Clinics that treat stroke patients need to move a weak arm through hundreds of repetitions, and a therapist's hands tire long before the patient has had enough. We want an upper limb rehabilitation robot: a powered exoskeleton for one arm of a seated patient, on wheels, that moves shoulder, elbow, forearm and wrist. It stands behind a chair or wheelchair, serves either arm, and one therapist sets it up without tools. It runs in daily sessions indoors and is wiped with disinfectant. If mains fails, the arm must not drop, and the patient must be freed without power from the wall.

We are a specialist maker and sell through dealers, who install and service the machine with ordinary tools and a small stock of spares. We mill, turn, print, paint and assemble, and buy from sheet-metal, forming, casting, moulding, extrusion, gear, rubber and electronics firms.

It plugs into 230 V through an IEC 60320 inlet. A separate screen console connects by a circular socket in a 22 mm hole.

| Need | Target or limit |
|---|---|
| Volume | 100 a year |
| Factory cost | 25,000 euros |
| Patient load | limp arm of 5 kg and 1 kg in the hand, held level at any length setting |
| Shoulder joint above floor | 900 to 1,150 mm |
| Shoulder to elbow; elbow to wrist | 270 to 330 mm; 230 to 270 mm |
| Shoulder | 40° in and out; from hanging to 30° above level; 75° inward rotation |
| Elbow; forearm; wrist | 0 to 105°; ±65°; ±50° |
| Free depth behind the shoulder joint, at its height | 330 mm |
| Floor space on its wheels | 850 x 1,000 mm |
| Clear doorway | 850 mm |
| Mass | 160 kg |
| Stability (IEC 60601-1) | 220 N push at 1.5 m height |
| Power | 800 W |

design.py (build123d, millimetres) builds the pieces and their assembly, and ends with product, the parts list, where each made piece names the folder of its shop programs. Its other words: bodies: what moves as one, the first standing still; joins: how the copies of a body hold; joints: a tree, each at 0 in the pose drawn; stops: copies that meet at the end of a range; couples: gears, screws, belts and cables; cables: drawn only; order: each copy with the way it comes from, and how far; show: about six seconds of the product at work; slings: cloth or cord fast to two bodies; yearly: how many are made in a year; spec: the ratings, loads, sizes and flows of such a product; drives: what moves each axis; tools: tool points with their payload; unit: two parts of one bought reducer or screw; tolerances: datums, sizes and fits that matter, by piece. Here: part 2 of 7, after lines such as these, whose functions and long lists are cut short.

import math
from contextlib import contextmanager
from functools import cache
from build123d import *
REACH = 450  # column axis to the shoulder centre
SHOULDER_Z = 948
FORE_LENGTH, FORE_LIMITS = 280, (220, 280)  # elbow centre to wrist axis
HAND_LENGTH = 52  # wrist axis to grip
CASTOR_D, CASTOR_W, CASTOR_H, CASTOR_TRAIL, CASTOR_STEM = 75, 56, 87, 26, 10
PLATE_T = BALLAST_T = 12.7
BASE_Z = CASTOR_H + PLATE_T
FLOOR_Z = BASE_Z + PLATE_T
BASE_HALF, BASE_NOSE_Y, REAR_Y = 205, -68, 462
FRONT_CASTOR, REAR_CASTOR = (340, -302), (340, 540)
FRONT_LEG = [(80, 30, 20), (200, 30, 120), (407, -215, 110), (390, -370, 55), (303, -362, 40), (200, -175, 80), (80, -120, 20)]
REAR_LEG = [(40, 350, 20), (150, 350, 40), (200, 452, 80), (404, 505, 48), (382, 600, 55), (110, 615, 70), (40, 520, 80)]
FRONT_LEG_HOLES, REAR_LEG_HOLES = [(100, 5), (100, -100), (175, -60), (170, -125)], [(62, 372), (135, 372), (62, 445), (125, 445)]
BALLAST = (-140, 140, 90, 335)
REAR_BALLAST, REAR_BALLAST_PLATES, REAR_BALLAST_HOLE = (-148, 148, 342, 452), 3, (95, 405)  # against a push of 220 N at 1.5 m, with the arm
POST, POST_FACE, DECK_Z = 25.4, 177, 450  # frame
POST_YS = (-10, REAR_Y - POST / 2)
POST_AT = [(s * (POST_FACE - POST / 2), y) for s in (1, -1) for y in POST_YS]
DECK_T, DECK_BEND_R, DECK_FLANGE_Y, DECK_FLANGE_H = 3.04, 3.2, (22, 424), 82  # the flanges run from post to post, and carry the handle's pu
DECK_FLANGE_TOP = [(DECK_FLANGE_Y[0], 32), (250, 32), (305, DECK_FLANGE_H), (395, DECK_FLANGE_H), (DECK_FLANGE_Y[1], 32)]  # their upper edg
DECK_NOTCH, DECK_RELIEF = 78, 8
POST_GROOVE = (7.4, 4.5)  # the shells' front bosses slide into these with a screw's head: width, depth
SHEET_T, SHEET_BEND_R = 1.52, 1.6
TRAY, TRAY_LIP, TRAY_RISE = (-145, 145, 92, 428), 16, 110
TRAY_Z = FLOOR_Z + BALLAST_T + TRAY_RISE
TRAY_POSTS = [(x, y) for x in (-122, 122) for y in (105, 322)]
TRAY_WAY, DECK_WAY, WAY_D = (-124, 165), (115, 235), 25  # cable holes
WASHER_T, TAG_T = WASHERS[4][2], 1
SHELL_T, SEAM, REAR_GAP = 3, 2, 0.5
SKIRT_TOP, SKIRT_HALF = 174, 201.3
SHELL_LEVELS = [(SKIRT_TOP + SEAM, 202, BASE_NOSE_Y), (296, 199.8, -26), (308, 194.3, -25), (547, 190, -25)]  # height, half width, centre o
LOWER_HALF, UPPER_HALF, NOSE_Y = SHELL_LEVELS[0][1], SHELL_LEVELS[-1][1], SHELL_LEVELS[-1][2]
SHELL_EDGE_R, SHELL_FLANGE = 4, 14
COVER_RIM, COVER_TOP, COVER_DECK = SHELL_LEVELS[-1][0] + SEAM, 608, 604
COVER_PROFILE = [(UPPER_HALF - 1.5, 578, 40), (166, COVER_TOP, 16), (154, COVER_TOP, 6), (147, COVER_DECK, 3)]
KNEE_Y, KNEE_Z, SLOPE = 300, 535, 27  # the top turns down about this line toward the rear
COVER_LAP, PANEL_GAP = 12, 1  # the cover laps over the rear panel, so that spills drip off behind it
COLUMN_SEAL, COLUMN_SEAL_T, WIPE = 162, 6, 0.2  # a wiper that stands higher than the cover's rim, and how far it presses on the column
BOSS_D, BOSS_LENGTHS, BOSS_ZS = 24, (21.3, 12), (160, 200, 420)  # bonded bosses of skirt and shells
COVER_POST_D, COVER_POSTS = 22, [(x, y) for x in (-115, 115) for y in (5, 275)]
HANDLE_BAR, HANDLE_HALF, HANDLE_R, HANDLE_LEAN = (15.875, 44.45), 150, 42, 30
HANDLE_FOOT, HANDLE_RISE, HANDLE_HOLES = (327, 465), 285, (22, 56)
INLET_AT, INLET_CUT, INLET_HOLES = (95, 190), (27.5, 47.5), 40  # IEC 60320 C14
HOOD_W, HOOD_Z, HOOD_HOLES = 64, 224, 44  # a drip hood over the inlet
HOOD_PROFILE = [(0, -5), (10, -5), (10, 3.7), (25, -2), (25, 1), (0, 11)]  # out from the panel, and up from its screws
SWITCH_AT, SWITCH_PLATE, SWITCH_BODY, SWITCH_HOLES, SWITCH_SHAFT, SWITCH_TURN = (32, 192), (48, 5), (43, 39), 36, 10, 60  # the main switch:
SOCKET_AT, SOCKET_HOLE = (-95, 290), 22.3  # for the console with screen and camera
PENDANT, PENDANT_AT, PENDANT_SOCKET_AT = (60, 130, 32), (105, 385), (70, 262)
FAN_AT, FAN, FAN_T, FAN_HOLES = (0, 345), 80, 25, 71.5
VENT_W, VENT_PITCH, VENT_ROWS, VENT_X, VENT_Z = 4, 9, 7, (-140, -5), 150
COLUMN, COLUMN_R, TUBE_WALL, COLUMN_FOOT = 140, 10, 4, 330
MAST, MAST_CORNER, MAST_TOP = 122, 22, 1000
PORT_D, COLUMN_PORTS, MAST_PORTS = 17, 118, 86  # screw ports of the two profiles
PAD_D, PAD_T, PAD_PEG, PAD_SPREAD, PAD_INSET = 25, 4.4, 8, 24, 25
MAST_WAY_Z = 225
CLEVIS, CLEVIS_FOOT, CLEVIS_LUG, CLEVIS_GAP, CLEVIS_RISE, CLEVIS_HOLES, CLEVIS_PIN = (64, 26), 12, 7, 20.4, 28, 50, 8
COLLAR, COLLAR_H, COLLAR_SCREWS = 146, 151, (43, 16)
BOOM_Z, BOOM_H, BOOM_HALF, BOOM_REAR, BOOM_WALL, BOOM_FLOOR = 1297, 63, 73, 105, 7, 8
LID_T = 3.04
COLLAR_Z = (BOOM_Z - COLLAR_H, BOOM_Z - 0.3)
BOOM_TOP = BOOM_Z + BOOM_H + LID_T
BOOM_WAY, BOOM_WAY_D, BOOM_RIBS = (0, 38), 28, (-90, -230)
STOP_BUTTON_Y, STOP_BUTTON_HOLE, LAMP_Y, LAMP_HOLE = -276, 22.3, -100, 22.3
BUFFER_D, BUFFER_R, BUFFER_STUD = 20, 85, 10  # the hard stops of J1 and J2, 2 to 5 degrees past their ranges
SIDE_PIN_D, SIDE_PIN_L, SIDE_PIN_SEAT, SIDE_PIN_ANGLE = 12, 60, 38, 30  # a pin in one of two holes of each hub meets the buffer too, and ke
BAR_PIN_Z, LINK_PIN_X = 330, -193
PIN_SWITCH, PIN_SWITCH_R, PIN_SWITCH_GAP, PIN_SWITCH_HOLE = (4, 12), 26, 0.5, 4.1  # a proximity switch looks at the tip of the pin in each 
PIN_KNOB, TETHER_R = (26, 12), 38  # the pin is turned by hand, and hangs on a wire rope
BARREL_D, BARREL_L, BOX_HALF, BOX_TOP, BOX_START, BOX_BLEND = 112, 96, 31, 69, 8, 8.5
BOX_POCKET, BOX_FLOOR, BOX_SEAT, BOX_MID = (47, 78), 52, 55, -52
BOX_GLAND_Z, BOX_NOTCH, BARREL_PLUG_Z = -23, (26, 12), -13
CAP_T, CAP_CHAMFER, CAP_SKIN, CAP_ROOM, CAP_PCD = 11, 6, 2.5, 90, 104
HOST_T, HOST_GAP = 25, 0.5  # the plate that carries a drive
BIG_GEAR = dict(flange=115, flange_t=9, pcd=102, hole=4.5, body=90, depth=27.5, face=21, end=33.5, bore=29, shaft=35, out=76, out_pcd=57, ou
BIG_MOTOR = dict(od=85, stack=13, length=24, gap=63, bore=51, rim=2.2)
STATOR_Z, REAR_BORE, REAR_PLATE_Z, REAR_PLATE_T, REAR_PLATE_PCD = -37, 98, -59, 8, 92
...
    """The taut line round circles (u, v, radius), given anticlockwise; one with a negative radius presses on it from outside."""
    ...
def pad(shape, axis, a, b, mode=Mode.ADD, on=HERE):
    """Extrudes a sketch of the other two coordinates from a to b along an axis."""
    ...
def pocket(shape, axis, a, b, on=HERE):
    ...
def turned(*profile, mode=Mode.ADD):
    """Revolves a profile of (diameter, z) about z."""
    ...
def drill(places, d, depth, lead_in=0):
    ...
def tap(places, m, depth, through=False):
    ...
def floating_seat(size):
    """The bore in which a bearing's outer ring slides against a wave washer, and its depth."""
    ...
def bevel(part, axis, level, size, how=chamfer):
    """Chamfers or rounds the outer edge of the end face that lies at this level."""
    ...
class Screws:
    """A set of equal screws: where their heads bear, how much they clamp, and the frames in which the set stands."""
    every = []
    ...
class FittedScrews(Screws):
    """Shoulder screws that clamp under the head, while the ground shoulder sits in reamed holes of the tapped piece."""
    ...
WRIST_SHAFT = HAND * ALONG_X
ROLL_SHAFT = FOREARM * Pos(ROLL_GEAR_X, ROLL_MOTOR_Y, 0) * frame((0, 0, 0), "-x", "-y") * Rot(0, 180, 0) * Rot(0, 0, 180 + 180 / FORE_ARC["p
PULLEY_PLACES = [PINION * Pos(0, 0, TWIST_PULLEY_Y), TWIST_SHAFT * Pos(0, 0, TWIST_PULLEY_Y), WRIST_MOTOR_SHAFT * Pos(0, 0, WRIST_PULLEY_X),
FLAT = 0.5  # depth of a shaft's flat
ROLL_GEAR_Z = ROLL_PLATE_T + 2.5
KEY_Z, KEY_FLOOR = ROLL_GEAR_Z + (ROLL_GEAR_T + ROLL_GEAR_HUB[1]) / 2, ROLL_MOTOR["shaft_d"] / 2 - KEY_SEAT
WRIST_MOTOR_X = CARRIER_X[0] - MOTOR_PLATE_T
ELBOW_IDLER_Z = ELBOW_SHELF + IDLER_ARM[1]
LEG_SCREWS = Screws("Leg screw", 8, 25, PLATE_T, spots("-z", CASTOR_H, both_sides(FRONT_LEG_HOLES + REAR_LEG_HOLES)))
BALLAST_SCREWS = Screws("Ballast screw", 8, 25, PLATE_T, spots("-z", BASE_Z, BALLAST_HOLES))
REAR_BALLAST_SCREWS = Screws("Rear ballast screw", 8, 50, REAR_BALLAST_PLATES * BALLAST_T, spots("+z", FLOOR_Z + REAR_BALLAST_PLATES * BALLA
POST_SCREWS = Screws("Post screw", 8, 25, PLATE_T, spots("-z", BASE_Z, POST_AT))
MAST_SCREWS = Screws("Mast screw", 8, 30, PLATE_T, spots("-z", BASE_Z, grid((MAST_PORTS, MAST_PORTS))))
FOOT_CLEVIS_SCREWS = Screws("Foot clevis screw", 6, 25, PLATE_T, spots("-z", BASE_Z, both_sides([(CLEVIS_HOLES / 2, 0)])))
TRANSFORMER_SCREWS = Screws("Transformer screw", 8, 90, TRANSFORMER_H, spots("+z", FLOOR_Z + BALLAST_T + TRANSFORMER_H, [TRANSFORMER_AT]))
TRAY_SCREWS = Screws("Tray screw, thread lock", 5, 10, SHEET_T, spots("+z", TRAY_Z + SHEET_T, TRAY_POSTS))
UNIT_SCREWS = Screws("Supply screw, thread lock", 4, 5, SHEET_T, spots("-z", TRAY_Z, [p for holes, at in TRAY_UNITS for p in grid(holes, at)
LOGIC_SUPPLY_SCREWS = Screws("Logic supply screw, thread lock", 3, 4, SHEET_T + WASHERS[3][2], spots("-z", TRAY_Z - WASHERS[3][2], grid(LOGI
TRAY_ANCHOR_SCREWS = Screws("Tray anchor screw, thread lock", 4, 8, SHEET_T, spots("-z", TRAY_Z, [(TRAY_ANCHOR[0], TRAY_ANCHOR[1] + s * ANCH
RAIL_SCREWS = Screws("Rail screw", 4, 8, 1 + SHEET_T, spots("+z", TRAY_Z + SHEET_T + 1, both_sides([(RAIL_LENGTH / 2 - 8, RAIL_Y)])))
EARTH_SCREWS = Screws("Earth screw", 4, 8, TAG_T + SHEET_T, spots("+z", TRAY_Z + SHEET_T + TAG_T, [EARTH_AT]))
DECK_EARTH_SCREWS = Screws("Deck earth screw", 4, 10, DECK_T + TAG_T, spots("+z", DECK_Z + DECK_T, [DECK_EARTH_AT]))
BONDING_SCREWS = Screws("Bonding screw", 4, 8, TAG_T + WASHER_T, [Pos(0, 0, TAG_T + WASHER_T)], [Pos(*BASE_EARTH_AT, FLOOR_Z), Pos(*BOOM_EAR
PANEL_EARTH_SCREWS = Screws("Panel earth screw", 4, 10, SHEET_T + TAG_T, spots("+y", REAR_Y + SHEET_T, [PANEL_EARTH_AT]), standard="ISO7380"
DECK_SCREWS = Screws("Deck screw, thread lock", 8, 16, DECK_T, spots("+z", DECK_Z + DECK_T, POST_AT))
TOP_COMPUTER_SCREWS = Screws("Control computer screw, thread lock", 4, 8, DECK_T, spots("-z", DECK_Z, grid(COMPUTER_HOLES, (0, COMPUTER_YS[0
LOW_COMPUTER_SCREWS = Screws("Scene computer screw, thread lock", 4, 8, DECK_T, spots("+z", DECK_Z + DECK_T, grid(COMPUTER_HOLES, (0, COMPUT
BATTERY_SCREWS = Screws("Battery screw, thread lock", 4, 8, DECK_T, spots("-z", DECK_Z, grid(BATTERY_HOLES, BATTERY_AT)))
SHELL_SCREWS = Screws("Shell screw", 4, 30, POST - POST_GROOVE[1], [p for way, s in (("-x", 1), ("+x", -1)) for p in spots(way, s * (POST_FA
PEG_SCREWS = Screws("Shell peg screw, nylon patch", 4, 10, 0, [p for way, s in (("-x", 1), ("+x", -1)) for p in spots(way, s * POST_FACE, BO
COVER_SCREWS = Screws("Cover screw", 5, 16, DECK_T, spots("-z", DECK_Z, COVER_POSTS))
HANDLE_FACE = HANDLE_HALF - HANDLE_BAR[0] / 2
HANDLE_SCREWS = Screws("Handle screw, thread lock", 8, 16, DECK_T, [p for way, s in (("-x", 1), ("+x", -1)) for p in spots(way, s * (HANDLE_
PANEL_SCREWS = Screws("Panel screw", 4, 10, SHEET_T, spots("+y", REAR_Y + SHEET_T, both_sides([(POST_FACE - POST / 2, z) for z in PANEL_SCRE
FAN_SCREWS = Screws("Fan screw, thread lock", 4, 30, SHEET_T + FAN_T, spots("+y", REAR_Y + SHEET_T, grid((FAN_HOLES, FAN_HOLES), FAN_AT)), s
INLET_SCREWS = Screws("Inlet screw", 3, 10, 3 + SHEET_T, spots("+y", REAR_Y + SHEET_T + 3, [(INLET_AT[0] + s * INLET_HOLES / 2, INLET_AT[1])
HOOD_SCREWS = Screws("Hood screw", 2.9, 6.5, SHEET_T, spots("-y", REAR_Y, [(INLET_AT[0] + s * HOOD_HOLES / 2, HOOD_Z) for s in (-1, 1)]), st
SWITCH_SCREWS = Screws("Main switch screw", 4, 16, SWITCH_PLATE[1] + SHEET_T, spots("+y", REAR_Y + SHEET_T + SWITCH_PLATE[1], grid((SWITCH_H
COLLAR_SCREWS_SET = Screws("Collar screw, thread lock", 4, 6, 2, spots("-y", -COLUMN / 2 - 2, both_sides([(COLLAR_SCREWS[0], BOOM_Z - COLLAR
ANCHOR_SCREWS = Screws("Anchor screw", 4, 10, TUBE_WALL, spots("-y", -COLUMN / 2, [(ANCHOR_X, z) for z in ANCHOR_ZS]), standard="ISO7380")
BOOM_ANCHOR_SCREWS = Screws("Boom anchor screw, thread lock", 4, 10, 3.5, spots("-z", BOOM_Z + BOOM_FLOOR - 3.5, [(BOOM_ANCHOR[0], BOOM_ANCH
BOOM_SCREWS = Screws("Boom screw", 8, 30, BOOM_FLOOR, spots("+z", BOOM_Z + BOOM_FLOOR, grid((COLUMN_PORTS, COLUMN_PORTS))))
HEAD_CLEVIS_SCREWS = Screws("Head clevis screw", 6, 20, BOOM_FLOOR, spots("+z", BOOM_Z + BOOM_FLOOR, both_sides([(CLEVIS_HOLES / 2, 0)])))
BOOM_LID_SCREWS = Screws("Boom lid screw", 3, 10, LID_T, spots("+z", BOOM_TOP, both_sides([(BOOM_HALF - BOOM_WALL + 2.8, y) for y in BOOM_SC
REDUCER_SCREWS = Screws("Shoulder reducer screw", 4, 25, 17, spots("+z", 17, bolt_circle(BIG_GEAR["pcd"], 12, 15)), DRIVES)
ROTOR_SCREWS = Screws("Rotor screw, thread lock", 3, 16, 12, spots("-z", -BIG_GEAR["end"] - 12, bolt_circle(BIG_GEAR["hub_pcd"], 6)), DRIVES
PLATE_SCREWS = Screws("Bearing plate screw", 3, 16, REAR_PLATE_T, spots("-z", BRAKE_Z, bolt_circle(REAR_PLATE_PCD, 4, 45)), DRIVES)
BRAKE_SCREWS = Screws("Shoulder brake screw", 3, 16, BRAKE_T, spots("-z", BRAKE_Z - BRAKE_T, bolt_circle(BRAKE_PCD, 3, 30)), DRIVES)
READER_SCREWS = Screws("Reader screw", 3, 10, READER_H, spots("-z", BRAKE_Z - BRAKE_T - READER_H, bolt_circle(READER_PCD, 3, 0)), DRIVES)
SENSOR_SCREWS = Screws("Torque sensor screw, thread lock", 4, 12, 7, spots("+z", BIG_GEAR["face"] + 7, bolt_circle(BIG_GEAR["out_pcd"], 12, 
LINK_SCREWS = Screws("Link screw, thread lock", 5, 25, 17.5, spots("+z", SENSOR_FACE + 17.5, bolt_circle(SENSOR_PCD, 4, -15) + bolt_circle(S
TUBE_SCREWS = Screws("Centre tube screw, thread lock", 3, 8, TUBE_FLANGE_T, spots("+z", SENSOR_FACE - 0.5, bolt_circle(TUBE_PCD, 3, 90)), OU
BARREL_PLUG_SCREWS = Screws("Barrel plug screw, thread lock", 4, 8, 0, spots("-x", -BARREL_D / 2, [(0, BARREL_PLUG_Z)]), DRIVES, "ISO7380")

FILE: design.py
CAP_SCREWS = Screws("Cap screw", 3, 10, 3, spots("-z", -BARREL_L - 3, bolt_circle(CAP_PCD, 4, 45)), DRIVES)
BOX_SCREWS = Screws("Box lid screw", 3, 8, LID_T, spots("+y", BOX_TOP + LID_T, grid((BOX_HALF + BOX_POCKET[0] / 2, BOX_POCKET[1] - 6), (0, BOX_MID))), DRIVES, "ISO7380")
BOARD_SCREWS = Screws("Board screw", 3, 6, BOARD_T, spots("+z", BOARD_T, grid(BOARD_HOLES)), BOARD_PLACES)
HOLDER_SCREWS = Screws("Holder screw", 3, 8, HOLDER_T, spots("+x", HOLDER_T, both_sides([HOLDER_HOLES])), HOLDER_PLACES)
HANGER_SCREWS = Screws("Hanger screw, thread lock", 6, 40, 25, spots("+z", BAR_Z + 25, HANGER_HOLES), [SHOULDER])
CABLE_POST_SCREWS = Screws("Cable post screw", 4, 12, 5, spots("-x", BAR_END - 5, [(CABLE_POST[1] - 7, BAR_Z + CABLE_POST_HEAD / 2 + s * 5.5) for s in (-1, 1)]), [SHOULDER])
STOP_SCREWS = Screws("Rod stop screw, thread lock", 5, 12, 0, spots("-x", LINK_X[0] + 0.5, [(STOP_SCREW_Y, s * ROD_Z) for s in (-1, 1)]), [UPPER], "ISO4026")
NUT_SCREWS = Screws("Lead nut screw, thread lock", 4, 16, NUT_FLANGE_T, spots("-y", LINK_END - NUT_FLANGE_T, [(ROD_X, s * NUT_HOLES / 2) for s in (-1, 1)]), [UPPER])
HUB_BACKS = [frame((0, 0, BAR_Z), "+x", "-z"), frame((LINK_X[1], 0, 0), "+y", "+x")]  # the free faces of the two hubs, with x between the side pins' holes
HUBS = [SHOULDER * HUB_BACKS[0], UPPER * HUB_BACKS[1]]
TETHER_SCREWS = Screws("Tether screw, thread lock", 4, 6, TAG_T, spots("+z", TAG_T, [(TETHER_R, 0)]), HUBS, "ISO7380")

# ---- Screws: upper arm and elbow
ROD_SCREWS = Screws("Rod screw, thread lock", 6, 16, 4.5, spots("-y", ROD_SEAT - 4.5, [(ROD_X, s * ROD_Z) for s in (-1, 1)]), [SLIDE])
TWIST_MOTOR_HOLES = bolt_circle(TWIST_MOTOR["pcd"], 4, TWIST_MOTOR["start"], (TWIST_MOTOR_X, 0))
TWIST_MOTOR_SCREWS = Screws("Twist motor screw, thread lock", 4, 12, CASE_FLOOR - TWIST_MOTOR_Y + WASHER_T, spots("+y", CASE_FLOOR + WASHER_T, TWIST_MOTOR_HOLES), [SLIDE])
COWL_SCREWS = Screws("Motor cover screw", 2.9, 13, 6, spots("+y", CASE_FLOOR, [polar(COWL_PCD / 2, a, (TWIST_MOTOR_X, 0)) for a in (115, 195, 275)]), [SLIDE], "TAPPING")
CASE_RIM = CASE_HALF - CASE_WALL / 2
BACK_SCREWS = Screws("Back plate screw", 3, 12, BACK_T, spots("+y", CASE_BACK + BACK_T, [(-225, s * CASE_RIM) for s in (-1, 1)]), [SLIDE], "ISO7380")
BELT_LID_HOLES = [(TWIST_MOTOR_X - CASE_RIM, 0)] + [(x, s * CASE_RIM) for x in (TWIST_MOTOR_X, CASE_BOSS_END - 9) for s in (-1, 1)]
BELT_LID_SCREWS = Screws("Belt lid screw", 3, 12, BACK_T, spots("+y", CASE_BACK + BACK_T, BELT_LID_HOLES), [SLIDE], "ISO7380")
CARRIAGE_SCREWS = Screws("Carriage screw, thread lock", 5, 45, 32.5, spots("+y", CASE_BACK + 32.5, grid((24, 72), (-151, 0))), [SLIDE])
CASE_DOWELS = [(-151, -26), (-151, 26)]
PULLEY_SET_SCREWS = Screws("Pulley set screw, thread lock", 4, 6, 0, spots("+x", 4 - FLAT + 6, [(0, PULLEY_HUB_L / 2)]), PULLEY_PLACES, "ISO4026")


def arc_screws(name, arc, at, length):
    sunk = arc["sector_t"] - arc["m"] - 0.2
    sector = Screws(f"{name} sector screw, thread lock", arc["m"], length, sunk, spots("+z", RAIL_T + sunk, [polar(arc["screw_r"], a) for a in ARC_SCREW_ANGLES]), [at])
    seat = RAIL_T + arc["sector_t"] - SHOULDER_SCREWS[arc["fitted"][0]]["head"][1] - 0.2
    return sector, [FittedScrews(f"{name} arc {end} screw, thread lock", *arc["fitted"], seat, spots("+z", seat, [polar(arc["screw_r"], s * a) for a in arc["ends"]]), [at]) for end, s in (("left", 1), ("right", -1))]


def head_screws(name, arc, at, plate_t, length):
    return Screws(name, 3, length, plate_t - 3, spots("+z", PLATE_LEVEL + plate_t - 3, [(arc["bore"] - SCALE_T - 0.5 - READ_HEAD[0] / 2, s * 5.5) for s in (-1, 1)]), [at])


def guard_screws(name, arc, at):
    r, angle = arc["guard_screws"]
    return Screws(name, 2.9, 13, 6, spots("+z", PLATE_LEVEL + 6, [polar(r, s * angle) for s in (-1, 1)]), [at], "TAPPING")


UPPER_SECTOR_SCREWS, UPPER_END_SCREWS = arc_screws("Upper", UPPER_ARC, ELBOW * ON_UPPER_ARC, 12)
FORE_SECTOR_SCREWS, FORE_END_SCREWS = arc_screws("Forearm", FORE_ARC, FOREARM * ON_FORE_ARC, 10)
UPPER_HEAD_SCREWS = head_screws("Upper read head screw", UPPER_ARC, SLIDE * ON_UPPER_ARC, CARRIAGE_T, 12)
FORE_HEAD_SCREWS = head_screws("Forearm read head screw", FORE_ARC, FOREARM * ON_FORE_ARC, ROLL_PLATE_T, 10)
UPPER_GUARD_SCREWS = guard_screws("Twist guard screw", UPPER_ARC, SLIDE * ON_UPPER_ARC)
FORE_GUARD_SCREWS = guard_screws("Roll guard screw", FORE_ARC, FOREARM * ON_FORE_ARC)
ELBOW_GEAR_SCREWS = Screws("Elbow reducer screw", 3, 12, SMALL_GEAR["flange_t"], spots("+z", SMALL_GEAR["flange_t"], bolt_circle(SMALL_GEAR["pcd"], 12, 15)), [ELBOW * ON_ELBOW_GEAR])
ELBOW_PULLEY_SCREWS = Screws("Elbow pulley screw, thread lock", 3, 10, 6, spots("-z", -SMALL_GEAR["end"] - 6, bolt_circle(SMALL_GEAR["hub_pcd"], 6)), [ELBOW * ON_ELBOW_GEAR])
FORK_SCREWS = Screws("Fork screw, thread lock", 3, 10, 6, spots("+z", SMALL_GEAR["face"] + 6, bolt_circle(SMALL_GEAR["out_pcd"], 12, 15)), [FOREARM * ON_ELBOW_GEAR])
CAN_SCREWS = Screws("Motor can screw", 4, 12, ELBOW_FLOOR - CAN_Z[1], spots("+z", ELBOW_FLOOR, bolt_circle(CAN_PCD, 4, 45)), [ELBOW * ON_CAN], "ISO7380")  # low heads, under the board
CAN_CAP_SCREWS = Screws("Can cap screw", 3, 10, CAN_CAP_T, spots("-z", CAN_Z[0] - CAN_CAP_T, bolt_circle(CAN_CAP_PCD, 3, 0)), [ELBOW * ON_CAN], "ISO7380")
SMALL_BRAKE_SCREWS = Screws("Elbow brake screw", 3, 30, SMALL_BRAKE[1], spots("-z", CAN_WEB[0] - SMALL_BRAKE[1], bolt_circle(SMALL_BRAKE[2], 3, 90)), [ELBOW * ON_CAN])
PUCK_SCREWS = Screws("Encoder screw", 3, 16, PUCK_T, spots("+z", PUCK_T, both_sides([(PUCK_EARS, 0)])), PUCK_PLACES)
IDLER_SCREWS = Screws("Idler screw, thread lock", 4, 12, IDLER_ARM[1], spots("+z", ELBOW_IDLER_Z, [IDLER_PIVOT]), [ELBOW])
ELBOW_LID_SCREWS = Screws("Elbow lid screw", 3, 10, 3, spots("+z", ELBOW_Z[1] + 3, grid((ELBOW_CENTRES, 2 * ELBOW_SCREW_Y), (-ELBOW_CENTRES / 2, 0))), [ELBOW])
CUFF_SENSOR_Y = UPPER_CUFF[2]
CUFF_SENSOR_SCREWS = Screws("Cuff sensor screw", 3, 12, 7, spots("-z", ARM_Z[1] - 7, both_sides([(9, CUFF_SENSOR_Y)])), [ELBOW])
UPPER_CUFF_SCREWS = Screws("Upper cuff screw, thread lock", 3, 8, 3.2, spots("-z", ARM_Z[1] + CUFF_SENSOR[1] - 3.2, [(0, CUFF_SENSOR_Y + s * 7) for s in (-1, 1)]), [ELBOW], "ISO7380")

# ---- Screws: forearm and hand
ROLL_MOTOR_SCREWS = Screws("Roll motor screw, thread lock", 3, 10, 4.5, spots("+y", ROLL_MOTOR_Y + 4.5, bolt_circle(ROLL_MOTOR["pcd"], 4, ROLL_MOTOR["start"], (ROLL_GEAR_X, 0))), [FOREARM])
ROLL_SET_SCREWS = Screws("Roll gear set screw, thread lock", 3, 4, 0, spots("+x", KEY_FLOOR + KEY[0] + 4, [(0, ROLL_GEAR_Z + ROLL_GEAR_T + ROLL_GEAR_HUB[1] / 2)]), [ROLL_SHAFT], "ISO4026")  # it bears on the key, and holds the gear along the shaft
CHASSIS_SCREWS = Screws("Chassis screw, thread lock", 5, 16, CHASSIS_T, spots("+x", FORE_TOP, grid((12, 2 * FORE_R - CHEEK_T), ((FORE_SEAM + ROLL_MOTOR_Y) / 2, 0))), [FOREARM])
FORE_SHELL_SCREWS = Screws("Forearm shell screw", 2.9, 13, 5, spots("+x", CHASSIS_UNDER + 5, [(y, s * (FORE_SCREW_Z - 0.5)) for y in SHELL_SCREW_YS for s in (-1, 1)]), [FOREARM], "TAPPING")
FORE_LID_SCREWS = Screws("Forearm lid screw", 2.9, 9.5, 3, spots("-x", FORE_BOTTOM - 3, [(y, s * FORE_SCREW_Z) for y in (FORE_SEAM, -FORE_LENGTH) for s in (-1, 1)]), [FOREARM], "TAPPING")
WRIST_MOTOR_SCREWS = Screws("Wrist motor screw, thread lock", 3, 8, MOTOR_PLATE_T, spots("+x", CARRIER_X[0], bolt_circle(WRIST_MOTOR["pcd"], 4, WRIST_MOTOR["start"], (WRIST_CENTRES, 0))), [WRIST])
MOTOR_PLATE_SCREWS = Screws("Motor plate screw, thread lock", 4, 10, MOTOR_PLATE_T + WASHER_T, spots("-x", WRIST_MOTOR_X - WASHER_T, MOTOR_PLATE_HOLES), [WRIST])
WRIST_HEAD_SCREWS = Screws("Wrist head screw", 4, 12, 3.7, spots("+x", CARRIER_X[1] + 3.7, HEAD_HOLES), [WRIST])
WRIST_SET_SCREWS = Screws("Wrist pulley set screw, thread lock", 4, 6, 0, spots("+x", PIVOT_D / 2 - FLAT + 6, [(0, WRIST_PULLEY_X + PULLEY_HUB_L / 2)]), [WRIST_SHAFT], "ISO4026")
LEVER_SET_SCREWS = Screws("Lever set screw, thread lock", 5, 6, 0, spots("+y", BEARINGS["6802"][0] / 2 - FLAT + 6, [(-79, 0), (-68, 0)]), [HAND], "ISO4026")
GRIP_SENSOR_SCREWS = Screws("Grip sensor screw", 3, 12, 6.5, spots("+x", LEVER_X[0] + 6.5, bolt_circle(GRIP_SENSOR[2], 4, 45, (-HAND_LENGTH, 0))), [HAND])
GRIP_SCREWS = Screws("Grip screw, thread lock", 6, 16, 5.5, spots("-x", LEVER_X[0] - 5.5, [(-HAND_LENGTH, 0)]), [HAND])
BRIDGE_SCREWS = Screws("Cuff bridge screw", 4, 16, 9, spots("+x", FORE_TOP + 9, grid(BRIDGE_HOLES, (sum(BRIDGE[:2]) / 2, 0))), [FOREARM])
FORE_SENSOR_SCREWS = Screws("Forearm sensor screw, thread lock", 4, 10, 4, spots("-x", BRIDGE_TOP - 4, bolt_circle(FORE_SENSOR_PCD, 4, 45, (FORE_CUFF[2], 0))), [FOREARM])
FORE_CUFF_SCREWS = Screws("Forearm cuff screw", 4, 10, 4, spots("+x", FORE_SEAT[0] + 4, grid((FORE_SENSOR_HOLES, FORE_SENSOR_HOLES), (FORE_CUFF[2], 0))), [FOREARM])


# ================================================================ Base and cabinet
def nosed(half, nose_y, rear_y):
    """A plan with a round nose toward -y and a square rear."""
    return disc(2 * half, (0, nose_y)) + rect(-half, half, nose_y, rear_y)


@cache
def make_base_plate():
    with BuildPart() as plate:
        pad(blend(nosed(BASE_HALF, BASE_NOSE_Y, REAR_Y), 4, *both_sides([(BASE_HALF, REAR_Y)])), "z", BASE_Z, FLOOR_Z)
        LEG_SCREWS.thread(through=PLATE_T)
        REAR_BALLAST_SCREWS.thread(through=PLATE_T)
        BONDING_SCREWS.thread(through=PLATE_T, on=BONDING_SCREWS.frames[0])
        for screws in (BALLAST_SCREWS, POST_SCREWS, MAST_SCREWS, FOOT_CLEVIS_SCREWS):
            screws.clear()
    return plate.part


def leg(corners, holes, castor, post):
    with BuildPart() as paddle:
        pad(outline(*corners), "z", -PLATE_T / 2, PLATE_T / 2)
        drill(spots("+z", PLATE_T / 2, holes), CLEARANCE[8], PLATE_T)
        drill(spots("+z", PLATE_T / 2, [post]), 20, PLATE_T)  # room for the head of a post screw
        tap(spots("+z", PLATE_T / 2, [castor]), CASTOR_STEM, PLATE_T, through=True)
    return paddle.part


@cache
def make_front_leg():
    return leg(FRONT_LEG, FRONT_LEG_HOLES, FRONT_CASTOR, POST_AT[0])


@cache
def make_rear_leg():
    return leg(REAR_LEG, REAR_LEG_HOLES, REAR_CASTOR, POST_AT[1])


@cache
def make_ballast():
    with BuildPart() as ballast:
        pad(rect(*BALLAST, 10), "z", FLOOR_Z, FLOOR_Z + BALLAST_T)
        BALLAST_SCREWS.thread(through=BALLAST_T)
        TRANSFORMER_SCREWS.thread(through=BALLAST_T)
        tap(spots("+z", FLOOR_Z + BALLAST_T, TRAY_POSTS), 5, BALLAST_T, through=True)
    return ballast.part


@cache
def make_rear_ballast():
    with BuildPart() as ballast:
        pad(rect(*REAR_BALLAST, 10), "z", 0, BALLAST_T)
        drill(spots("+z", BALLAST_T, both_sides([REAR_BALLAST_HOLE])), CLEARANCE[REAR_BALLAST_SCREWS.m], BALLAST_T)
    return ballast.part

@cache
def make_frame_post():  # the panel's screws go into its +y face
    on = Pos(-POST_AT[1][0], -POST_AT[1][1], 0)
    with BuildPart() as post:
        pad(centred((POST, POST)), "z", FLOOR_Z, DECK_Z)
        tap(spots("-z", FLOOR_Z, [(0, 0)]), 8, POST_SCREWS.depth())
        tap(spots("+z", DECK_Z, [(0, 0)]), 8, DECK_SCREWS.depth())
        drill(spots("+x", POST / 2, [(0, z) for z in BOSS_ZS]), CLEARANCE[SHELL_SCREWS.m], POST)
        for s in (-1, 1):
            for z in BOSS_ZS:
                pocket(centred((2 * POST, POST_GROOVE[0]), (0, z)), "x", s * (POST / 2 - POST_GROOVE[1]), s * POST / 2)
        PANEL_SCREWS.thread(on=on)
    return post.part


def channel(half, base_z, t, r, height):
    """The section of a sheet with both edges bent up (or down, if height is negative); half is outside."""
    s = math.copysign(1, height)
    return outline((-half, base_z + height), (-half, base_z, r + t), (half, base_z, r + t), (half, base_z + height),
                   (half - t, base_z + height), (half - t, base_z + s * t, r), (t - half, base_z + s * t, r), (t - half, base_z + height))


def deck_plan():
    """The flat part of the deck, with notches for the two flanges."""
    with BuildSketch() as plan:
        add(rect(-POST_FACE, POST_FACE, POST_YS[0] - POST / 2, REAR_Y, 4))
        for s in (-1, 1):
            add(rect(s * (HANDLE_FACE - DECK_T - DECK_BEND_R - 3), s * 2 * POST_FACE, DECK_FLANGE_Y[0] - DECK_RELIEF, DECK_FLANGE_Y[1] + DECK_RELIEF, 2), mode=Mode.SUBTRACT)
    return plan.sketch


@cache
def make_deck():
    with BuildPart() as deck:
        pad(deck_plan(), "z", DECK_Z, DECK_Z + DECK_T)
        pad(channel(HANDLE_FACE, DECK_Z, DECK_T, DECK_BEND_R, DECK_FLANGE_H), "y", *DECK_FLANGE_Y)
        pad(outline((-REAR_Y, DECK_Z), (2 * REAR_Y, DECK_Z), *[(y, DECK_Z + h) for y, h in DECK_FLANGE_TOP[::-1]]), "x", -POST_FACE, POST_FACE, Mode.INTERSECT)
        pocket(rect(-DECK_NOTCH, DECK_NOTCH, -DECK_NOTCH, DECK_NOTCH, 12) + disc(WAY_D, DECK_WAY), "z", DECK_Z, DECK_Z + DECK_T)
        for screws in (DECK_SCREWS, TOP_COMPUTER_SCREWS, LOW_COMPUTER_SCREWS, BATTERY_SCREWS, COVER_SCREWS, HANDLE_SCREWS, DECK_EARTH_SCREWS):
            screws.clear()
    return deck.part


@cache
def make_tray():
    with BuildPart() as tray:
        pad(channel(TRAY[1], TRAY_Z + SHEET_T, SHEET_T, SHEET_BEND_R, -TRAY_LIP), "y", *TRAY[2:])
        pocket(disc(WAY_D, TRAY_WAY), "z", TRAY_Z, TRAY_Z + SHEET_T)
        for screws in (TRAY_SCREWS, UNIT_SCREWS, LOGIC_SUPPLY_SCREWS, TRAY_ANCHOR_SCREWS, RAIL_SCREWS, EARTH_SCREWS):
            screws.clear()
    return tray.part


@cache
def make_skirt():
    with BuildPart() as skirt:
        pad(nosed(SKIRT_HALF, BASE_NOSE_Y, REAR_Y), "z", FLOOR_Z, SKIRT_TOP)
        pocket(nosed(SKIRT_HALF - SHELL_T, BASE_NOSE_Y, REAR_Y), "z", FLOOR_Z, SKIRT_TOP)
    return skirt.part


def shell_top(y):
    """The height of the shell's top: level, then sloping from the knee on."""
    top = SHELL_LEVELS[-1][0]
    return top - max(0, y - KNEE_Y - (top - KNEE_Z) * math.tan(math.radians(SLOPE / 2))) * math.tan(math.radians(SLOPE))


def shell_body(inset, levels=SHELL_LEVELS):
    """The cabinet's shell as a solid, less inset; it runs on past the rear edge."""
    end, top = REAR_Y + 30, SHELL_LEVELS[-1][0]
    corner = KNEE_Y + (top - KNEE_Z) * math.tan(math.radians(SLOPE / 2))
    drop = inset / math.cos(math.radians(SLOPE))
    with BuildPart() as body:
        loft([Plane.XY.offset(z) * nosed(half - inset, nose_y, end - 0.05 * (z - SKIRT_TOP)).face() for z, half, nose_y in levels], ruled=True)
        pocket(outline((-end, top - inset), (corner - inset * math.tan(math.radians(SLOPE / 2)), top - inset), (end, shell_top(end) - drop), (end, top + 1), (-end, top + 1)), "x", -end, end)
        rim = [e for e in body.edges() if all(abs(p.Z - shell_top(p.Y)) < drop + 0.01 for p in (e @ 0, e @ 1)) and max(abs((e @ f).X) for f in (0, 0.5, 1)) > 100 and abs((e @ 0).Y - (e @ 1).Y) + abs((e @ 0.5).Y - (e @ 0).Y) > 1]
        fillet(rim, SHELL_EDGE_R + SHELL_T - inset)
    return body.part


def shell_opening():
    return nosed(UPPER_HALF - SHELL_FLANGE, NOSE_Y, REAR_Y + 20)


@cache
def make_shell():
    with BuildPart() as shell:
        add(shell_body(0))
        add(shell_body(SHELL_T), mode=Mode.SUBTRACT)
        split(bisect_by=Plane.XZ.offset(REAR_GAP - REAR_Y))
        pocket(shell_opening(), "z", DECK_Z - 20, COVER_RIM)
    return shell.part


def cover_section(inset):
    """Half of the top cover's section across the cabinet, less inset."""
    low = COVER_RIM - 2 * SHELL_T
    with BuildSketch() as section:
        add(outline((-UPPER_HALF, low - 20), (UPPER_HALF, low - 20), (UPPER_HALF, COVER_RIM + 4, 60), *COVER_PROFILE, (-UPPER_HALF, COVER_DECK)))
        if inset:
            offset(amount=-inset)
        add(rect(0, 2 * UPPER_HALF, COVER_RIM, 2 * COVER_TOP), mode=Mode.INTERSECT)
    return section.sketch.face()


def cover_body(inset, run):
    """The top cover as a solid, less inset: round nose, straight middle, knee, and a slope that runs on so far."""
    half = cover_section(inset)
    knee = Axis((0, KNEE_Y, KNEE_Z), (-1, 0, 0))
    with BuildPart() as body:
        revolve(Plane.XZ.offset(-NOSE_Y) * half, Axis((0, NOSE_Y, 0), (0, 0, -1)), 90)
        extrude(Plane.XZ.offset(-NOSE_Y) * half, KNEE_Y - NOSE_Y, dir=(0, 1, 0))
        revolve(Plane.XZ.offset(-KNEE_Y) * half, knee, SLOPE)
        extrude((Plane.XZ.offset(-KNEE_Y) * half).rotate(knee, SLOPE), run, dir=(0, *polar(1, -SLOPE)))
        mirror(about=Plane.YZ)
    return body.part


def cover_openings():
    """The routed holes for the column and the handle's legs, seen from above."""
    lean, slope = math.tan(math.radians(HANDLE_LEAN)), math.tan(math.radians(SLOPE))
    knee = polar(COVER_TOP - KNEE_Z, 90 - SLOPE, (KNEE_Y, KNEE_Z))
    y = (HANDLE_FOOT[0] + lean * (knee[1] + slope * knee[0] - HANDLE_FOOT[1])) / (1 + lean * slope)
    return [centred((COLUMN + 6, COLUMN + 6), r=COLUMN_R + 3)] + [centred((HANDLE_BAR[0] + 5, HANDLE_BAR[1] + 4), (s * HANDLE_HALF, round(y) - 2), 3.5) for s in (-1, 1)]


@cache
def make_top_cover():
    with BuildPart() as cover:
        add(cover_body(0, 200))
        add(cover_body(SHELL_T, 210), mode=Mode.SUBTRACT)
        split(bisect_by=Plane.XZ.offset(-REAR_Y - COVER_LAP))
        for opening in cover_openings():
            pocket(opening, "z", COVER_RIM - 20, COVER_TOP)
    return cover.part


def column_seal_plan():
    return centred((COLUMN_SEAL, COLUMN_SEAL), r=2 * COLUMN_R) - centred((COLUMN - 2 * WIPE, COLUMN - 2 * WIPE), r=COLUMN_R - WIPE)


@cache
def make_column_seal():
    with BuildPart() as seal:
        pad(column_seal_plan(), "z", COVER_DECK, COVER_DECK + COLUMN_SEAL_T)
    return seal.part


@cache
def make_handle_seal(side):  # sealant, which fills the cover's opening round a leg of the handle
    knee = Axis((0, KNEE_Y, KNEE_Z), (-1, 0, 0))
    skin = (Plane.XZ.offset(-KNEE_Y) * (cover_section(0) - cover_section(SHELL_T))).rotate(knee, SLOPE)
    with BuildPart() as seal:
        extrude(skin, REAR_Y - KNEE_Y, dir=(0, *polar(1, -SLOPE)))
        pad(cover_openings()[-1], "z", KNEE_Z, COVER_TOP, Mode.INTERSECT)
        pocket(centred(HANDLE_BAR, (HANDLE_HALF, 0)), "z", 0, HANDLE_RISE, on=ON_HANDLE)
        if side < 0:
            mirror(about=Plane.YZ, mode=Mode.REPLACE)
    return seal.part


@cache
def make_drip_hood():
    with BuildPart() as hood:
        pad(outline(*[(REAR_Y + SHEET_T + y, HOOD_Z + z) for y, z in HOOD_PROFILE]), "x", INLET_AT[0] - HOOD_W / 2, INLET_AT[0] + HOOD_W / 2)
        HOOD_SCREWS.thread()
    return hood.part


def boss(d, length, m, depth=0):
    with BuildPart() as rod:
        turned((0, 0), (d - 2, 0), (d, 1), (d, length), (0, length))
        tap(spots("-z", 0, [(0, 0)]), m, depth or length, through=not depth)
    return rod.part


@cache
def make_long_boss():
    return boss(BOSS_D, BOSS_LENGTHS[0], SHELL_SCREWS.m)


@cache
def make_short_boss():
    return boss(BOSS_D, BOSS_LENGTHS[1], SHELL_SCREWS.m)


@cache
def make_cover_post():
    return boss(COVER_POST_D, COVER_DECK - SHELL_T - DECK_Z - DECK_T, COVER_SCREWS.m, COVER_SCREWS.depth())


@cache
def make_handle():
    t, width = HANDLE_BAR
    with BuildPart() as handle:
        pad(channel(HANDLE_HALF + t / 2, HANDLE_RISE + t / 2, t, HANDLE_R - t / 2, -HANDLE_RISE - t / 2), "y", -width / 2, width / 2)
        HANDLE_SCREWS.thread(through=t, on=ON_HANDLE.inverse())
    return handle.part


@cache
def make_rear_panel():  # built lying down, its outside up
    sloped = lambda z: KNEE_Z + (z - PANEL_GAP - KNEE_Z) / math.cos(math.radians(SLOPE)) - (REAR_Y + SHEET_T - KNEE_Y) * math.tan(math.radians(SLOPE))
    inset, (flank, shoulder) = SHELL_T + PANEL_GAP, COVER_PROFILE[:2]
    side = [(LOWER_HALF, FLOOR_Z + 1), *((half, z) for z, half, _ in SHELL_LEVELS[:3]), (UPPER_HALF + 1.5, sloped(COVER_RIM)), (UPPER_HALF - inset, sloped(COVER_RIM)),
            (flank[0] - inset, sloped(flank[1] - 1), flank[2] - inset), (shoulder[0], sloped(COVER_DECK - SHELL_T), shoulder[2] / 2)]  # its top stands under the cover
    flat = ON_PANEL.inverse()
    with BuildPart() as panel:
        pad(outline(*side, *[(-c[0], *c[1:]) for c in side[::-1]]), "z", 0, SHEET_T)
        with BuildSketch():
            add(centred(INLET_CUT, (-INLET_AT[0], INLET_AT[1]), 1))
            add(disc(SOCKET_HOLE, *[(-x, z) for x, z in (SOCKET_AT, PENDANT_SOCKET_AT)]))
            add(disc(SWITCH_SHAFT, (-SWITCH_AT[0], SWITCH_AT[1])))
            for k in range(VENT_ROWS):
                across = (k - (VENT_ROWS - 1) / 2) * VENT_PITCH
                with Locations((-sum(VENT_X) / 2, VENT_Z + k * VENT_PITCH)):
                    SlotOverall(VENT_X[1] - VENT_X[0], VENT_W)
                with Locations((-FAN_AT[0], FAN_AT[1] + across)):
                    SlotOverall(round(2 * math.sqrt((FAN / 2 - 2) ** 2 - across ** 2)), VENT_W)
        extrude(amount=SHEET_T, mode=Mode.SUBTRACT)
        for screws in (PANEL_SCREWS, FAN_SCREWS, INLET_SCREWS, HOOD_SCREWS, SWITCH_SCREWS, PANEL_EARTH_SCREWS):
            screws.clear(on=flat)
    return panel.part


# ================================================================ Column and boom
def column_section():
    room = centred((COLUMN - 2 * TUBE_WALL,) * 2) - disc(PORT_D, *grid((COLUMN_PORTS,) * 2))
    return centred((COLUMN, COLUMN), r=COLUMN_R) - room.faces().sort_by(SortBy.AREA)[-1] - disc(TAP_DRILL[8], *grid((COLUMN_PORTS,) * 2))


def octagon(half, corner):
    return outline(*[(a * (half - corner), b * half, 3) if k else (a * half, b * (half - corner), 3) for a, b, k in
                     ((1, 1, 0), (1, 1, 1), (-1, 1, 1), (-1, 1, 0), (-1, -1, 0), (-1, -1, 1), (1, -1, 1), (1, -1, 0))])


def mast_section():
    room = octagon(MAST / 2 - TUBE_WALL, MAST_CORNER - 0.6 * TUBE_WALL) - disc(PORT_D, *grid((MAST_PORTS,) * 2))
    return octagon(MAST / 2, MAST_CORNER) - room - disc(TAP_DRILL[8], *grid((MAST_PORTS,) * 2))


def pad_places(half, z):
    """Two places on each of the four faces of a tube, looking outward."""
    return [Rot(0, 0, turn) * p for turn in range(0, 360, 90) for p in spots("+x", half, [(-PAD_SPREAD, z), (PAD_SPREAD, z)])]


@cache
def make_column():
    with BuildPart() as column:
        pad(column_section(), "z", COLUMN_FOOT, BOOM_Z)
        drill(BOOM_SCREWS.mouths(HERE), BOOM_SCREWS.m, BOOM_SCREWS.depth())
        drill(pad_places(COLUMN / 2, COLUMN_FOOT + PAD_INSET), PAD_PEG, TUBE_WALL)
        COLLAR_SCREWS_SET.thread(through=TUBE_WALL)
        ANCHOR_SCREWS.clear()
    return column.part


@cache
def make_mast():
    with BuildPart() as mast:
        pad(mast_section(), "z", FLOOR_Z, MAST_TOP)
        drill(MAST_SCREWS.mouths(HERE), MAST_SCREWS.m, MAST_SCREWS.depth())
        drill(pad_places(MAST / 2, MAST_TOP - PAD_INSET), PAD_PEG, TUBE_WALL)
        drill(spots("+y", MAST / 2, [(0, MAST_WAY_Z)]), WAY_D, TUBE_WALL)
    return mast.part


@cache
def make_slide_pad():
    peg = PAD_PEG + 0.08  # holds it only until the profiles are nested; then it is shut in
    with BuildPart() as button:
        turned((0, -TUBE_WALL), (peg - 1, -TUBE_WALL), (peg, LEAD_IN - TUBE_WALL), (peg, 0), (PAD_D, 0), (PAD_D, PAD_T - 1), (PAD_D - 2, PAD_T), (0, PAD_T))
    return button.part


@cache
def make_clevis():
    half = CLEVIS_GAP / 2 + CLEVIS_LUG
    with BuildPart() as clevis:
        pad(centred(CLEVIS, r=4), "z", 0, CLEVIS_FOOT)
        for s in (-1, 1):
            pad(rect(s * CLEVIS_GAP / 2, s * half, -CLEVIS[1] / 2, CLEVIS[1] / 2), "z", CLEVIS_FOOT, CLEVIS_RISE + 10)
        drill(spots("+x", half, [(0, CLEVIS_RISE)]), CLEVIS_PIN - PRESS, 2 * half, LEAD_IN)
        FOOT_CLEVIS_SCREWS.thread(through=CLEVIS_FOOT, on=Pos(0, 0, -FLOOR_Z))
    return clevis.part


def collar_section():
    return centred((COLLAR, COLLAR), r=COLUMN_R + 3) - centred((COLUMN + 0.6, COLUMN + 0.6), r=COLUMN_R + 0.3)


@cache
def make_collar():
    with BuildPart() as collar:
        pad(collar_section(), "z", *COLLAR_Z)
        bevel(collar, "z", COLLAR_Z[0], SMALL_CHAMFER)
        COLLAR_SCREWS_SET.clear()
        drill([p * Pos(0, 0, 1) for p in COLLAR_SCREWS_SET.places], 9, 1)
    return collar.part


def drive_seat(on):
    """The seat of a shoulder drive in the plate that carries it."""
    drill(spots("-z", HOST_GAP, [(0, 0)], on), BIG_GEAR["flange"] + 0.6, BIG_GEAR["flange_t"] - HOST_GAP)
    drill(spots("-z", BIG_GEAR["flange_t"], [(0, 0)], on), BIG_GEAR["body"], HOST_FACE - BIG_GEAR["flange_t"], LEAD_IN)
    REDUCER_SCREWS.clear(sink=HOST_FACE - REDUCER_SCREWS.grip, on=on)


def sensor_seat(on, pilot, thickness):
    """The register and screw holes by which a link sits on a torque sensor."""
    drill(spots("-z", SENSOR_FACE - pilot, [(0, 0)], on), SENSOR_D + 0.04, pilot, LEAD_IN)
    drill(spots("-z", SENSOR_FACE, [(0, 0)], on), BAR_WAY, thickness)
    pocket(wrap(*((*polar(r, SENSOR_LEAD_AT), SENSOR_GROOVE[0] / 2) for r in (0, SENSOR_LEAD_R))), "z", SENSOR_FACE, SENSOR_FACE + SENSOR_GROOVE[1], on)
    LINK_SCREWS.clear(sink=thickness - LINK_SCREWS.grip, on=on)


def boom_plan(inset, r):
    return blend(nosed(BOOM_HALF - inset, -REACH, BOOM_REAR - inset), r, *both_sides([(BOOM_HALF, BOOM_REAR)]))


@cache
def make_boom():
    top, half = BOOM_Z + BOOM_H, BOOM_HALF - BOOM_WALL
    bays = [BOOM_REAR - BOOM_WALL, *BOOM_RIBS, BUFFER_R + 15 - REACH]
    with BuildPart() as boom:
        pad(boom_plan(0, 8), "z", BOOM_Z, top)
        pocket(boom_plan(BOOM_WALL, 10), "z", BOOM_Z + HOST_T, top)
        for k, (rear, front) in enumerate(zip(bays, bays[1:])):  # three bays between ribs
            pocket(rect(-half, half, front + 4, rear - 4 * bool(k), 10), "z", BOOM_Z + BOOM_FLOOR, BOOM_Z + HOST_T)
        drive_seat(J1)
        drill(spots("-z", BOOM_Z, [BOOM_WAY]), BOOM_WAY_D, BOOM_FLOOR)
        tap(spots("-z", BOOM_Z, [(0, BUFFER_R - REACH)]), BUFFER_STUD, 17)
        BOOM_SCREWS.clear()
        HEAD_CLEVIS_SCREWS.clear()
        BOOM_ANCHOR_SCREWS.clear(sink=BOOM_FLOOR - BOOM_ANCHOR_SCREWS.grip)
        BOOM_LID_SCREWS.thread()
        BONDING_SCREWS.thread(through=BOOM_FLOOR, on=BONDING_SCREWS.frames[1])
    return boom.part


@cache
def make_boom_lid():
    with BuildPart() as lid:
        pad(boom_plan(0, 8), "z", BOOM_Z + BOOM_H, BOOM_TOP)
        pocket(barrel_plan(BOX_TOP + LID_T + 1.5, 1), "z", BOOM_Z + BOOM_H, BOOM_TOP, on=Pos(0, -REACH, 0))
        drill(spots("+z", BOOM_TOP, [(0, STOP_BUTTON_Y)]), STOP_BUTTON_HOLE, LID_T)
        drill(spots("+z", BOOM_TOP, [(0, LAMP_Y)]), LAMP_HOLE, LID_T)
        BOOM_LID_SCREWS.clear()
    return lid.part


# ================================================================ Shoulder drives
def barrel_plan(top, grow=0, corner=0):
    """A drive's outline: its barrel with the driver box on it."""
    half, r = BOX_HALF + grow, BARREL_D / 2 + grow
    plan = blend(disc(2 * r) + rect(-half, half, 0, top + grow), BOX_BLEND, *both_sides([(half, math.sqrt(r * r - half * half))]))
    return blend(plan, corner, *both_sides([(half, top)])) if corner else plan


@cache
def make_barrel():
    width, length = BOX_POCKET
    gear, stator = BIG_GEAR, BIG_MOTOR["od"] + BOND
    coils = BIG_MOTOR["od"] - 3.5
    with BuildPart() as barrel:
        pad(disc(BARREL_D), "z", -BOX_START, 0)
        pad(barrel_plan(BOX_TOP), "z", -BARREL_L, -BOX_START)
        turned((0, 0), (gear["body"] + 2 * LEAD_IN, 0), (gear["body"], -LEAD_IN), (gear["body"], -gear["depth"] - 1), (coils, -gear["depth"] - 1), (coils, STATOR_Z),
               (stator, STATOR_Z), (stator, REAR_PLATE_Z), (REAR_BORE, REAR_PLATE_Z), (REAR_BORE, LEAD_IN - BARREL_L), (REAR_BORE + 2 * LEAD_IN, -BARREL_L), (0, -BARREL_L), mode=Mode.SUBTRACT)
        pocket(centred(BOX_POCKET, (0, BOX_MID), 3.5), "y", BOX_SEAT, BOX_TOP)  # the board lies on the four corners that the cross below leaves
        pocket(centred((width - 19, length), (0, BOX_MID), 3.5) + centred((width, length - 20), (0, BOX_MID), 3.5), "y", BOX_FLOOR, BOX_SEAT)
        pocket(rect(-BOX_NOTCH[0] / 2, BOX_NOTCH[0] / 2, REAR_BORE / 2 - 15, BOX_TOP + 10), "z", -BARREL_L, BOX_NOTCH[1] - BARREL_L)
        for screws in (REDUCER_SCREWS, PLATE_SCREWS, CAP_SCREWS, BOX_SCREWS):
            screws.thread()
        BOARD_SCREWS.thread(on=BOARD_IN_BOX)
        BARREL_PLUG_SCREWS.thread(through=(BARREL_D - gear["body"]) / 2 + 0.1)
    return barrel.part


@cache
def make_barrel_cap():
    end = -BARREL_L - CAP_T
    with BuildPart() as cap:
        pad(barrel_plan(BOX_TOP + LID_T, corner=8), "z", end, -BARREL_L)
        bevel(cap, "z", end, CAP_CHAMFER)
        pocket(disc(CAP_ROOM) + rect(-BOX_NOTCH[0] / 2, BOX_NOTCH[0] / 2, 0, BOX_TOP - 4, 4), "z", end + CAP_SKIN, -BARREL_L)
        CAP_SCREWS.clear(sink=CAP_T)
    return cap.part


@cache
def make_box_lid():  # built lying down
    flat = frame((0, BOX_TOP, 0), "-x", "+y").inverse()
    with BuildPart() as lid:
        pad(rect(-BOX_HALF, BOX_HALF, 0.3 - BARREL_L, -BOX_START, 2), "z", 0, LID_T)
        drill(spots("+z", LID_T, [(0, BOX_GLAND_Z)]), GLAND_M + 0.3, LID_T)
        BOX_SCREWS.clear(on=flat)
    return lid.part


def flat(d, z0, z1):
    pocket(rect(-d, d, z0, z1), "x", d / 2 - FLAT, d)


@cache
def make_rotor_shaft():
    face, hub, journal = -BIG_GEAR["end"], BIG_MOTOR["bore"] - BOND, BEARINGS["6805"][0]
    hub_end, ring = STATOR_Z - BIG_MOTOR["stack"], MOTOR_RING_BORE + RING_PRESS
    with BuildPart() as shaft:
        turned((ROTOR_BORE, face), (BIG_GEAR["hub"] + 0.02, face), (BIG_GEAR["hub"] + 0.02, face + 1.5), (BIG_GEAR["hub"] + 1, face + 2), (ROTOR_SHOULDER, face + 2), (ROTOR_SHOULDER, STATOR_Z), (hub, STATOR_Z),
               (hub, hub_end + LEAD_IN), (hub - 2 * LEAD_IN, hub_end), (ROTOR_NECK, hub_end), (ROTOR_NECK, ROTOR_BEARING_Z), (journal, ROTOR_BEARING_Z),
               (journal, MOTOR_RING_Z + RING_T + 0.2), (journal - 0.4, MOTOR_RING_Z + RING_T), (ring, MOTOR_RING_Z + RING_T), (ring, ROTOR_END + 0.3), (ring - 0.6, ROTOR_END), (ROTOR_BORE, ROTOR_END))
        flat(journal, ROTOR_END - 1, BRAKE_Z - 1)  # drives the brake's hub
        ROTOR_SCREWS.clear(sink=face - ROTOR_SCREWS.grip - hub_end)
    return shaft.part


@cache
def make_bearing_plate():
    (seat, depth), lip = floating_seat("6805"), WAVE_WASHERS["6805"][0] - 0.5
    with BuildPart() as plate:
        turned((lip, BRAKE_Z), (REAR_BORE - 0.1, BRAKE_Z), (REAR_BORE - 0.1, REAR_PLATE_Z - LEAD_IN), (REAR_BORE - 1, REAR_PLATE_Z), (PLATE_COLLAR, REAR_PLATE_Z), (PLATE_COLLAR, ROTOR_BEARING_Z),
               (seat + 2 * LEAD_IN, ROTOR_BEARING_Z), (seat, ROTOR_BEARING_Z - LEAD_IN), (seat, ROTOR_BEARING_Z - depth), (lip, ROTOR_BEARING_Z - depth))
        PLATE_SCREWS.clear()
        BRAKE_SCREWS.thread(through=REAR_PLATE_T)
        drill(spots("-z", BRAKE_Z, [(0, LEAD_WAY_R)]), LEAD_WAY_D, REAR_PLATE_T)
    return plate.part


@cache
def make_centre_tube():
    top, ring = SENSOR_FACE - 0.5, OUTPUT_RING_BORE + RING_PRESS
    with BuildPart() as tube:
        turned((TUBE_BORE, top), (TUBE_FLANGE, top), (TUBE_FLANGE, top - TUBE_FLANGE_T), (TUBE_HEAD, top - TUBE_FLANGE_T), (TUBE_HEAD, BIG_GEAR["face"] + 3.5), (TUBE_HEAD - 1, BIG_GEAR["face"] + 3), (TUBE_D, BIG_GEAR["face"] + 3),
               (TUBE_D, OUTPUT_RING_Z + RING_T), (ring, OUTPUT_RING_Z + RING_T), (ring, TUBE_END + 0.3), (ring - 0.6, TUBE_END), (TUBE_BORE, TUBE_END))
        TUBE_SCREWS.clear()
    return tube.part


@cache
def make_node_board():
    with BuildPart() as board:
        pad(centred(BOARD, r=BOARD_R), "z", 0, BOARD_T)
        drill(spots("+z", BOARD_T, grid(BOARD_HOLES)), 3.2, BOARD_T)
        drill(spots("+z", BOARD_T, POWER_IN + POWER_OUT[0] + POWER_OUT[1] + PHASE_WIRES), WIRE_HOLE, BOARD_T)
    return board.part

@cache
def make_board_holder():
    half, end = BOARD[1] / 2, HOLDER_RISE + BOARD[0] / 2
    with BuildPart() as holder:
        pad(rect(0, end, -half, half), "z", 0, HOLDER_T)
        pad(rect(-half + 5, half - 5, 0, HOLDER_FOOT), "x", 0, HOLDER_T)
        pad(outline((0, 0), (22, 0), (22, HOLDER_T), (HOLDER_T, HOLDER_FOOT), (0, HOLDER_FOOT)), "y", -1.5, 1.5)
        pad(disc(7, *grid(BOARD_HOLES, (HOLDER_RISE, 0))), "z", HOLDER_T, HOLDER_T + HOLDER_BOSS)
        pocket(centred((BOARD[0] - 22, BOARD[1] - 18), (HOLDER_RISE, 0), 5), "z", 0, HOLDER_T)
        drill(BOARD_SCREWS.mouths(BOARD_ON_HOLDER), INSERT[0], HOLDER_T + HOLDER_BOSS)
        HOLDER_SCREWS.clear()
    return holder.part


# ================================================================ Shoulder links
BAR_PIN_SEATS = [spots("+x", SIDE_PIN_SEAT, [(0, BAR_PIN_Z)], Rot(0, 0, s * SIDE_PIN_ANGLE))[0] for s in (1, -1)]  # for the right arm, and for the left
LINK_PIN_SEATS = [spots("+y", SIDE_PIN_SEAT, [(LINK_PIN_X, 0)], Rot(s * SIDE_PIN_ANGLE, 0, 0))[0] for s in (-1, 1)]
SIDE_PIN_TAP, SIDE_PIN_DEPTHS = 19, (BAR_PIN_Z - BAR_Z, LINK_X[1] - LINK_PIN_X)
PIN_SWITCH_AT = [polar(PIN_SWITCH_R, s * SIDE_PIN_ANGLE) for s in (-1, 1)]


def side_pin_holes(k, seats, hub):
    depth = hub / 2 + LEAD_IN - SIDE_PIN_SEAT
    drill([p * Pos(0, 0, depth) for p in seats], SIDE_PIN_D + SLIP, depth, 3 * LEAD_IN)
    tap(seats, SHOULDER_SCREWS[SIDE_PIN_D]["m"], SIDE_PIN_TAP)
    drill(spots("+z", 0, PIN_SWITCH_AT, HUB_BACKS[k]), PIN_SWITCH_HOLE, SIDE_PIN_DEPTHS[k] - 3)
    TETHER_SCREWS.thread(on=HUB_BACKS[k])


@cache
def make_shoulder_bar():
    face = BOOM_Z + HOST_FACE - SHOULDER_Z - SENSOR_FACE
    with BuildPart() as bar:
        pad(disc(BAR_HUB), "z", BAR_Z, face + BAR_PILOT)
        pad(wrap((0, 0, BAR_HUB / 2 - 0.1), (BAR_END + 3, HANGER_HALF - 3, 3), (BAR_END + 3, 3 - HANGER_HALF, 3)), "z", BAR_Z, BAR_Z + BAR_T)
        pocket(rect(HANGER_X + 12, -BAR_HUB / 2 - 8, -25, 25, 9), "z", BAR_Z, BAR_Z + 12)
        sensor_seat(J1_ON_BAR, BAR_PILOT, face - BAR_Z)
        HANGER_SCREWS.clear(sink=BAR_T - HANGER_SCREWS.grip)
        drill(spots("-z", BAR_Z, HANGER_DOWELS), 6 - PRESS, 12, LEAD_IN)
        CABLE_POST_SCREWS.thread()
        side_pin_holes(0, BAR_PIN_SEATS, BAR_HUB)
    return bar.part


@cache
def make_hanger():
    outer, waist = HANGER_X - HOST_T, math.sqrt((HANGER_BOSS / 2) ** 2 - HANGER_HALF ** 2)
    with BuildPart() as hanger:
        pad(blend(disc(HANGER_BOSS) + rect(-HANGER_HALF, HANGER_HALF, 0, BAR_Z), 12, *both_sides([(HANGER_HALF, waist)])), "x", outer, HANGER_X)
        pad(rect(-HANGER_HALF, HANGER_HALF, HANGER_STEP, BAR_Z), "x", BAR_END, outer)
        pocket(rect(*HANGER_RECESS, 9), "x", outer, outer + HANGER_RECESS_T)
        drive_seat(J2_ON_HANGER)
        drill(spots("-x", BAR_END, [(0, HANGER_WAY_Z)]), BAR_WAY, HANGER_X - BAR_END, 1)
        tap(spots("+x", HANGER_X, [(0, BUFFER_R - 3)]), BUFFER_STUD, HOST_T, through=True)
        HANGER_SCREWS.thread()
        drill(spots("+z", BAR_Z, HANGER_DOWELS), 6 + SLIP, 11, LEAD_IN)
    return hanger.part


@cache
def make_cable_post():
    half = CABLE_POST_D / 2 + 1
    with BuildPart() as post:
        pad(blend(rect(CABLE_POST[0] - half, BAR_END, CABLE_POST[1] - half, CABLE_POST[1] + half), 5, *[(CABLE_POST[0] - half, CABLE_POST[1] + s * half) for s in (-1, 1)]), "z", BAR_Z, BAR_Z + CABLE_POST_HEAD)
        pad(disc(CABLE_POST_D, CABLE_POST, bore=CABLE_POST_D - 6), "z", HANGER_STEP, BAR_Z)
        CABLE_POST_SCREWS.clear(sink=2 * half)
    return post.part
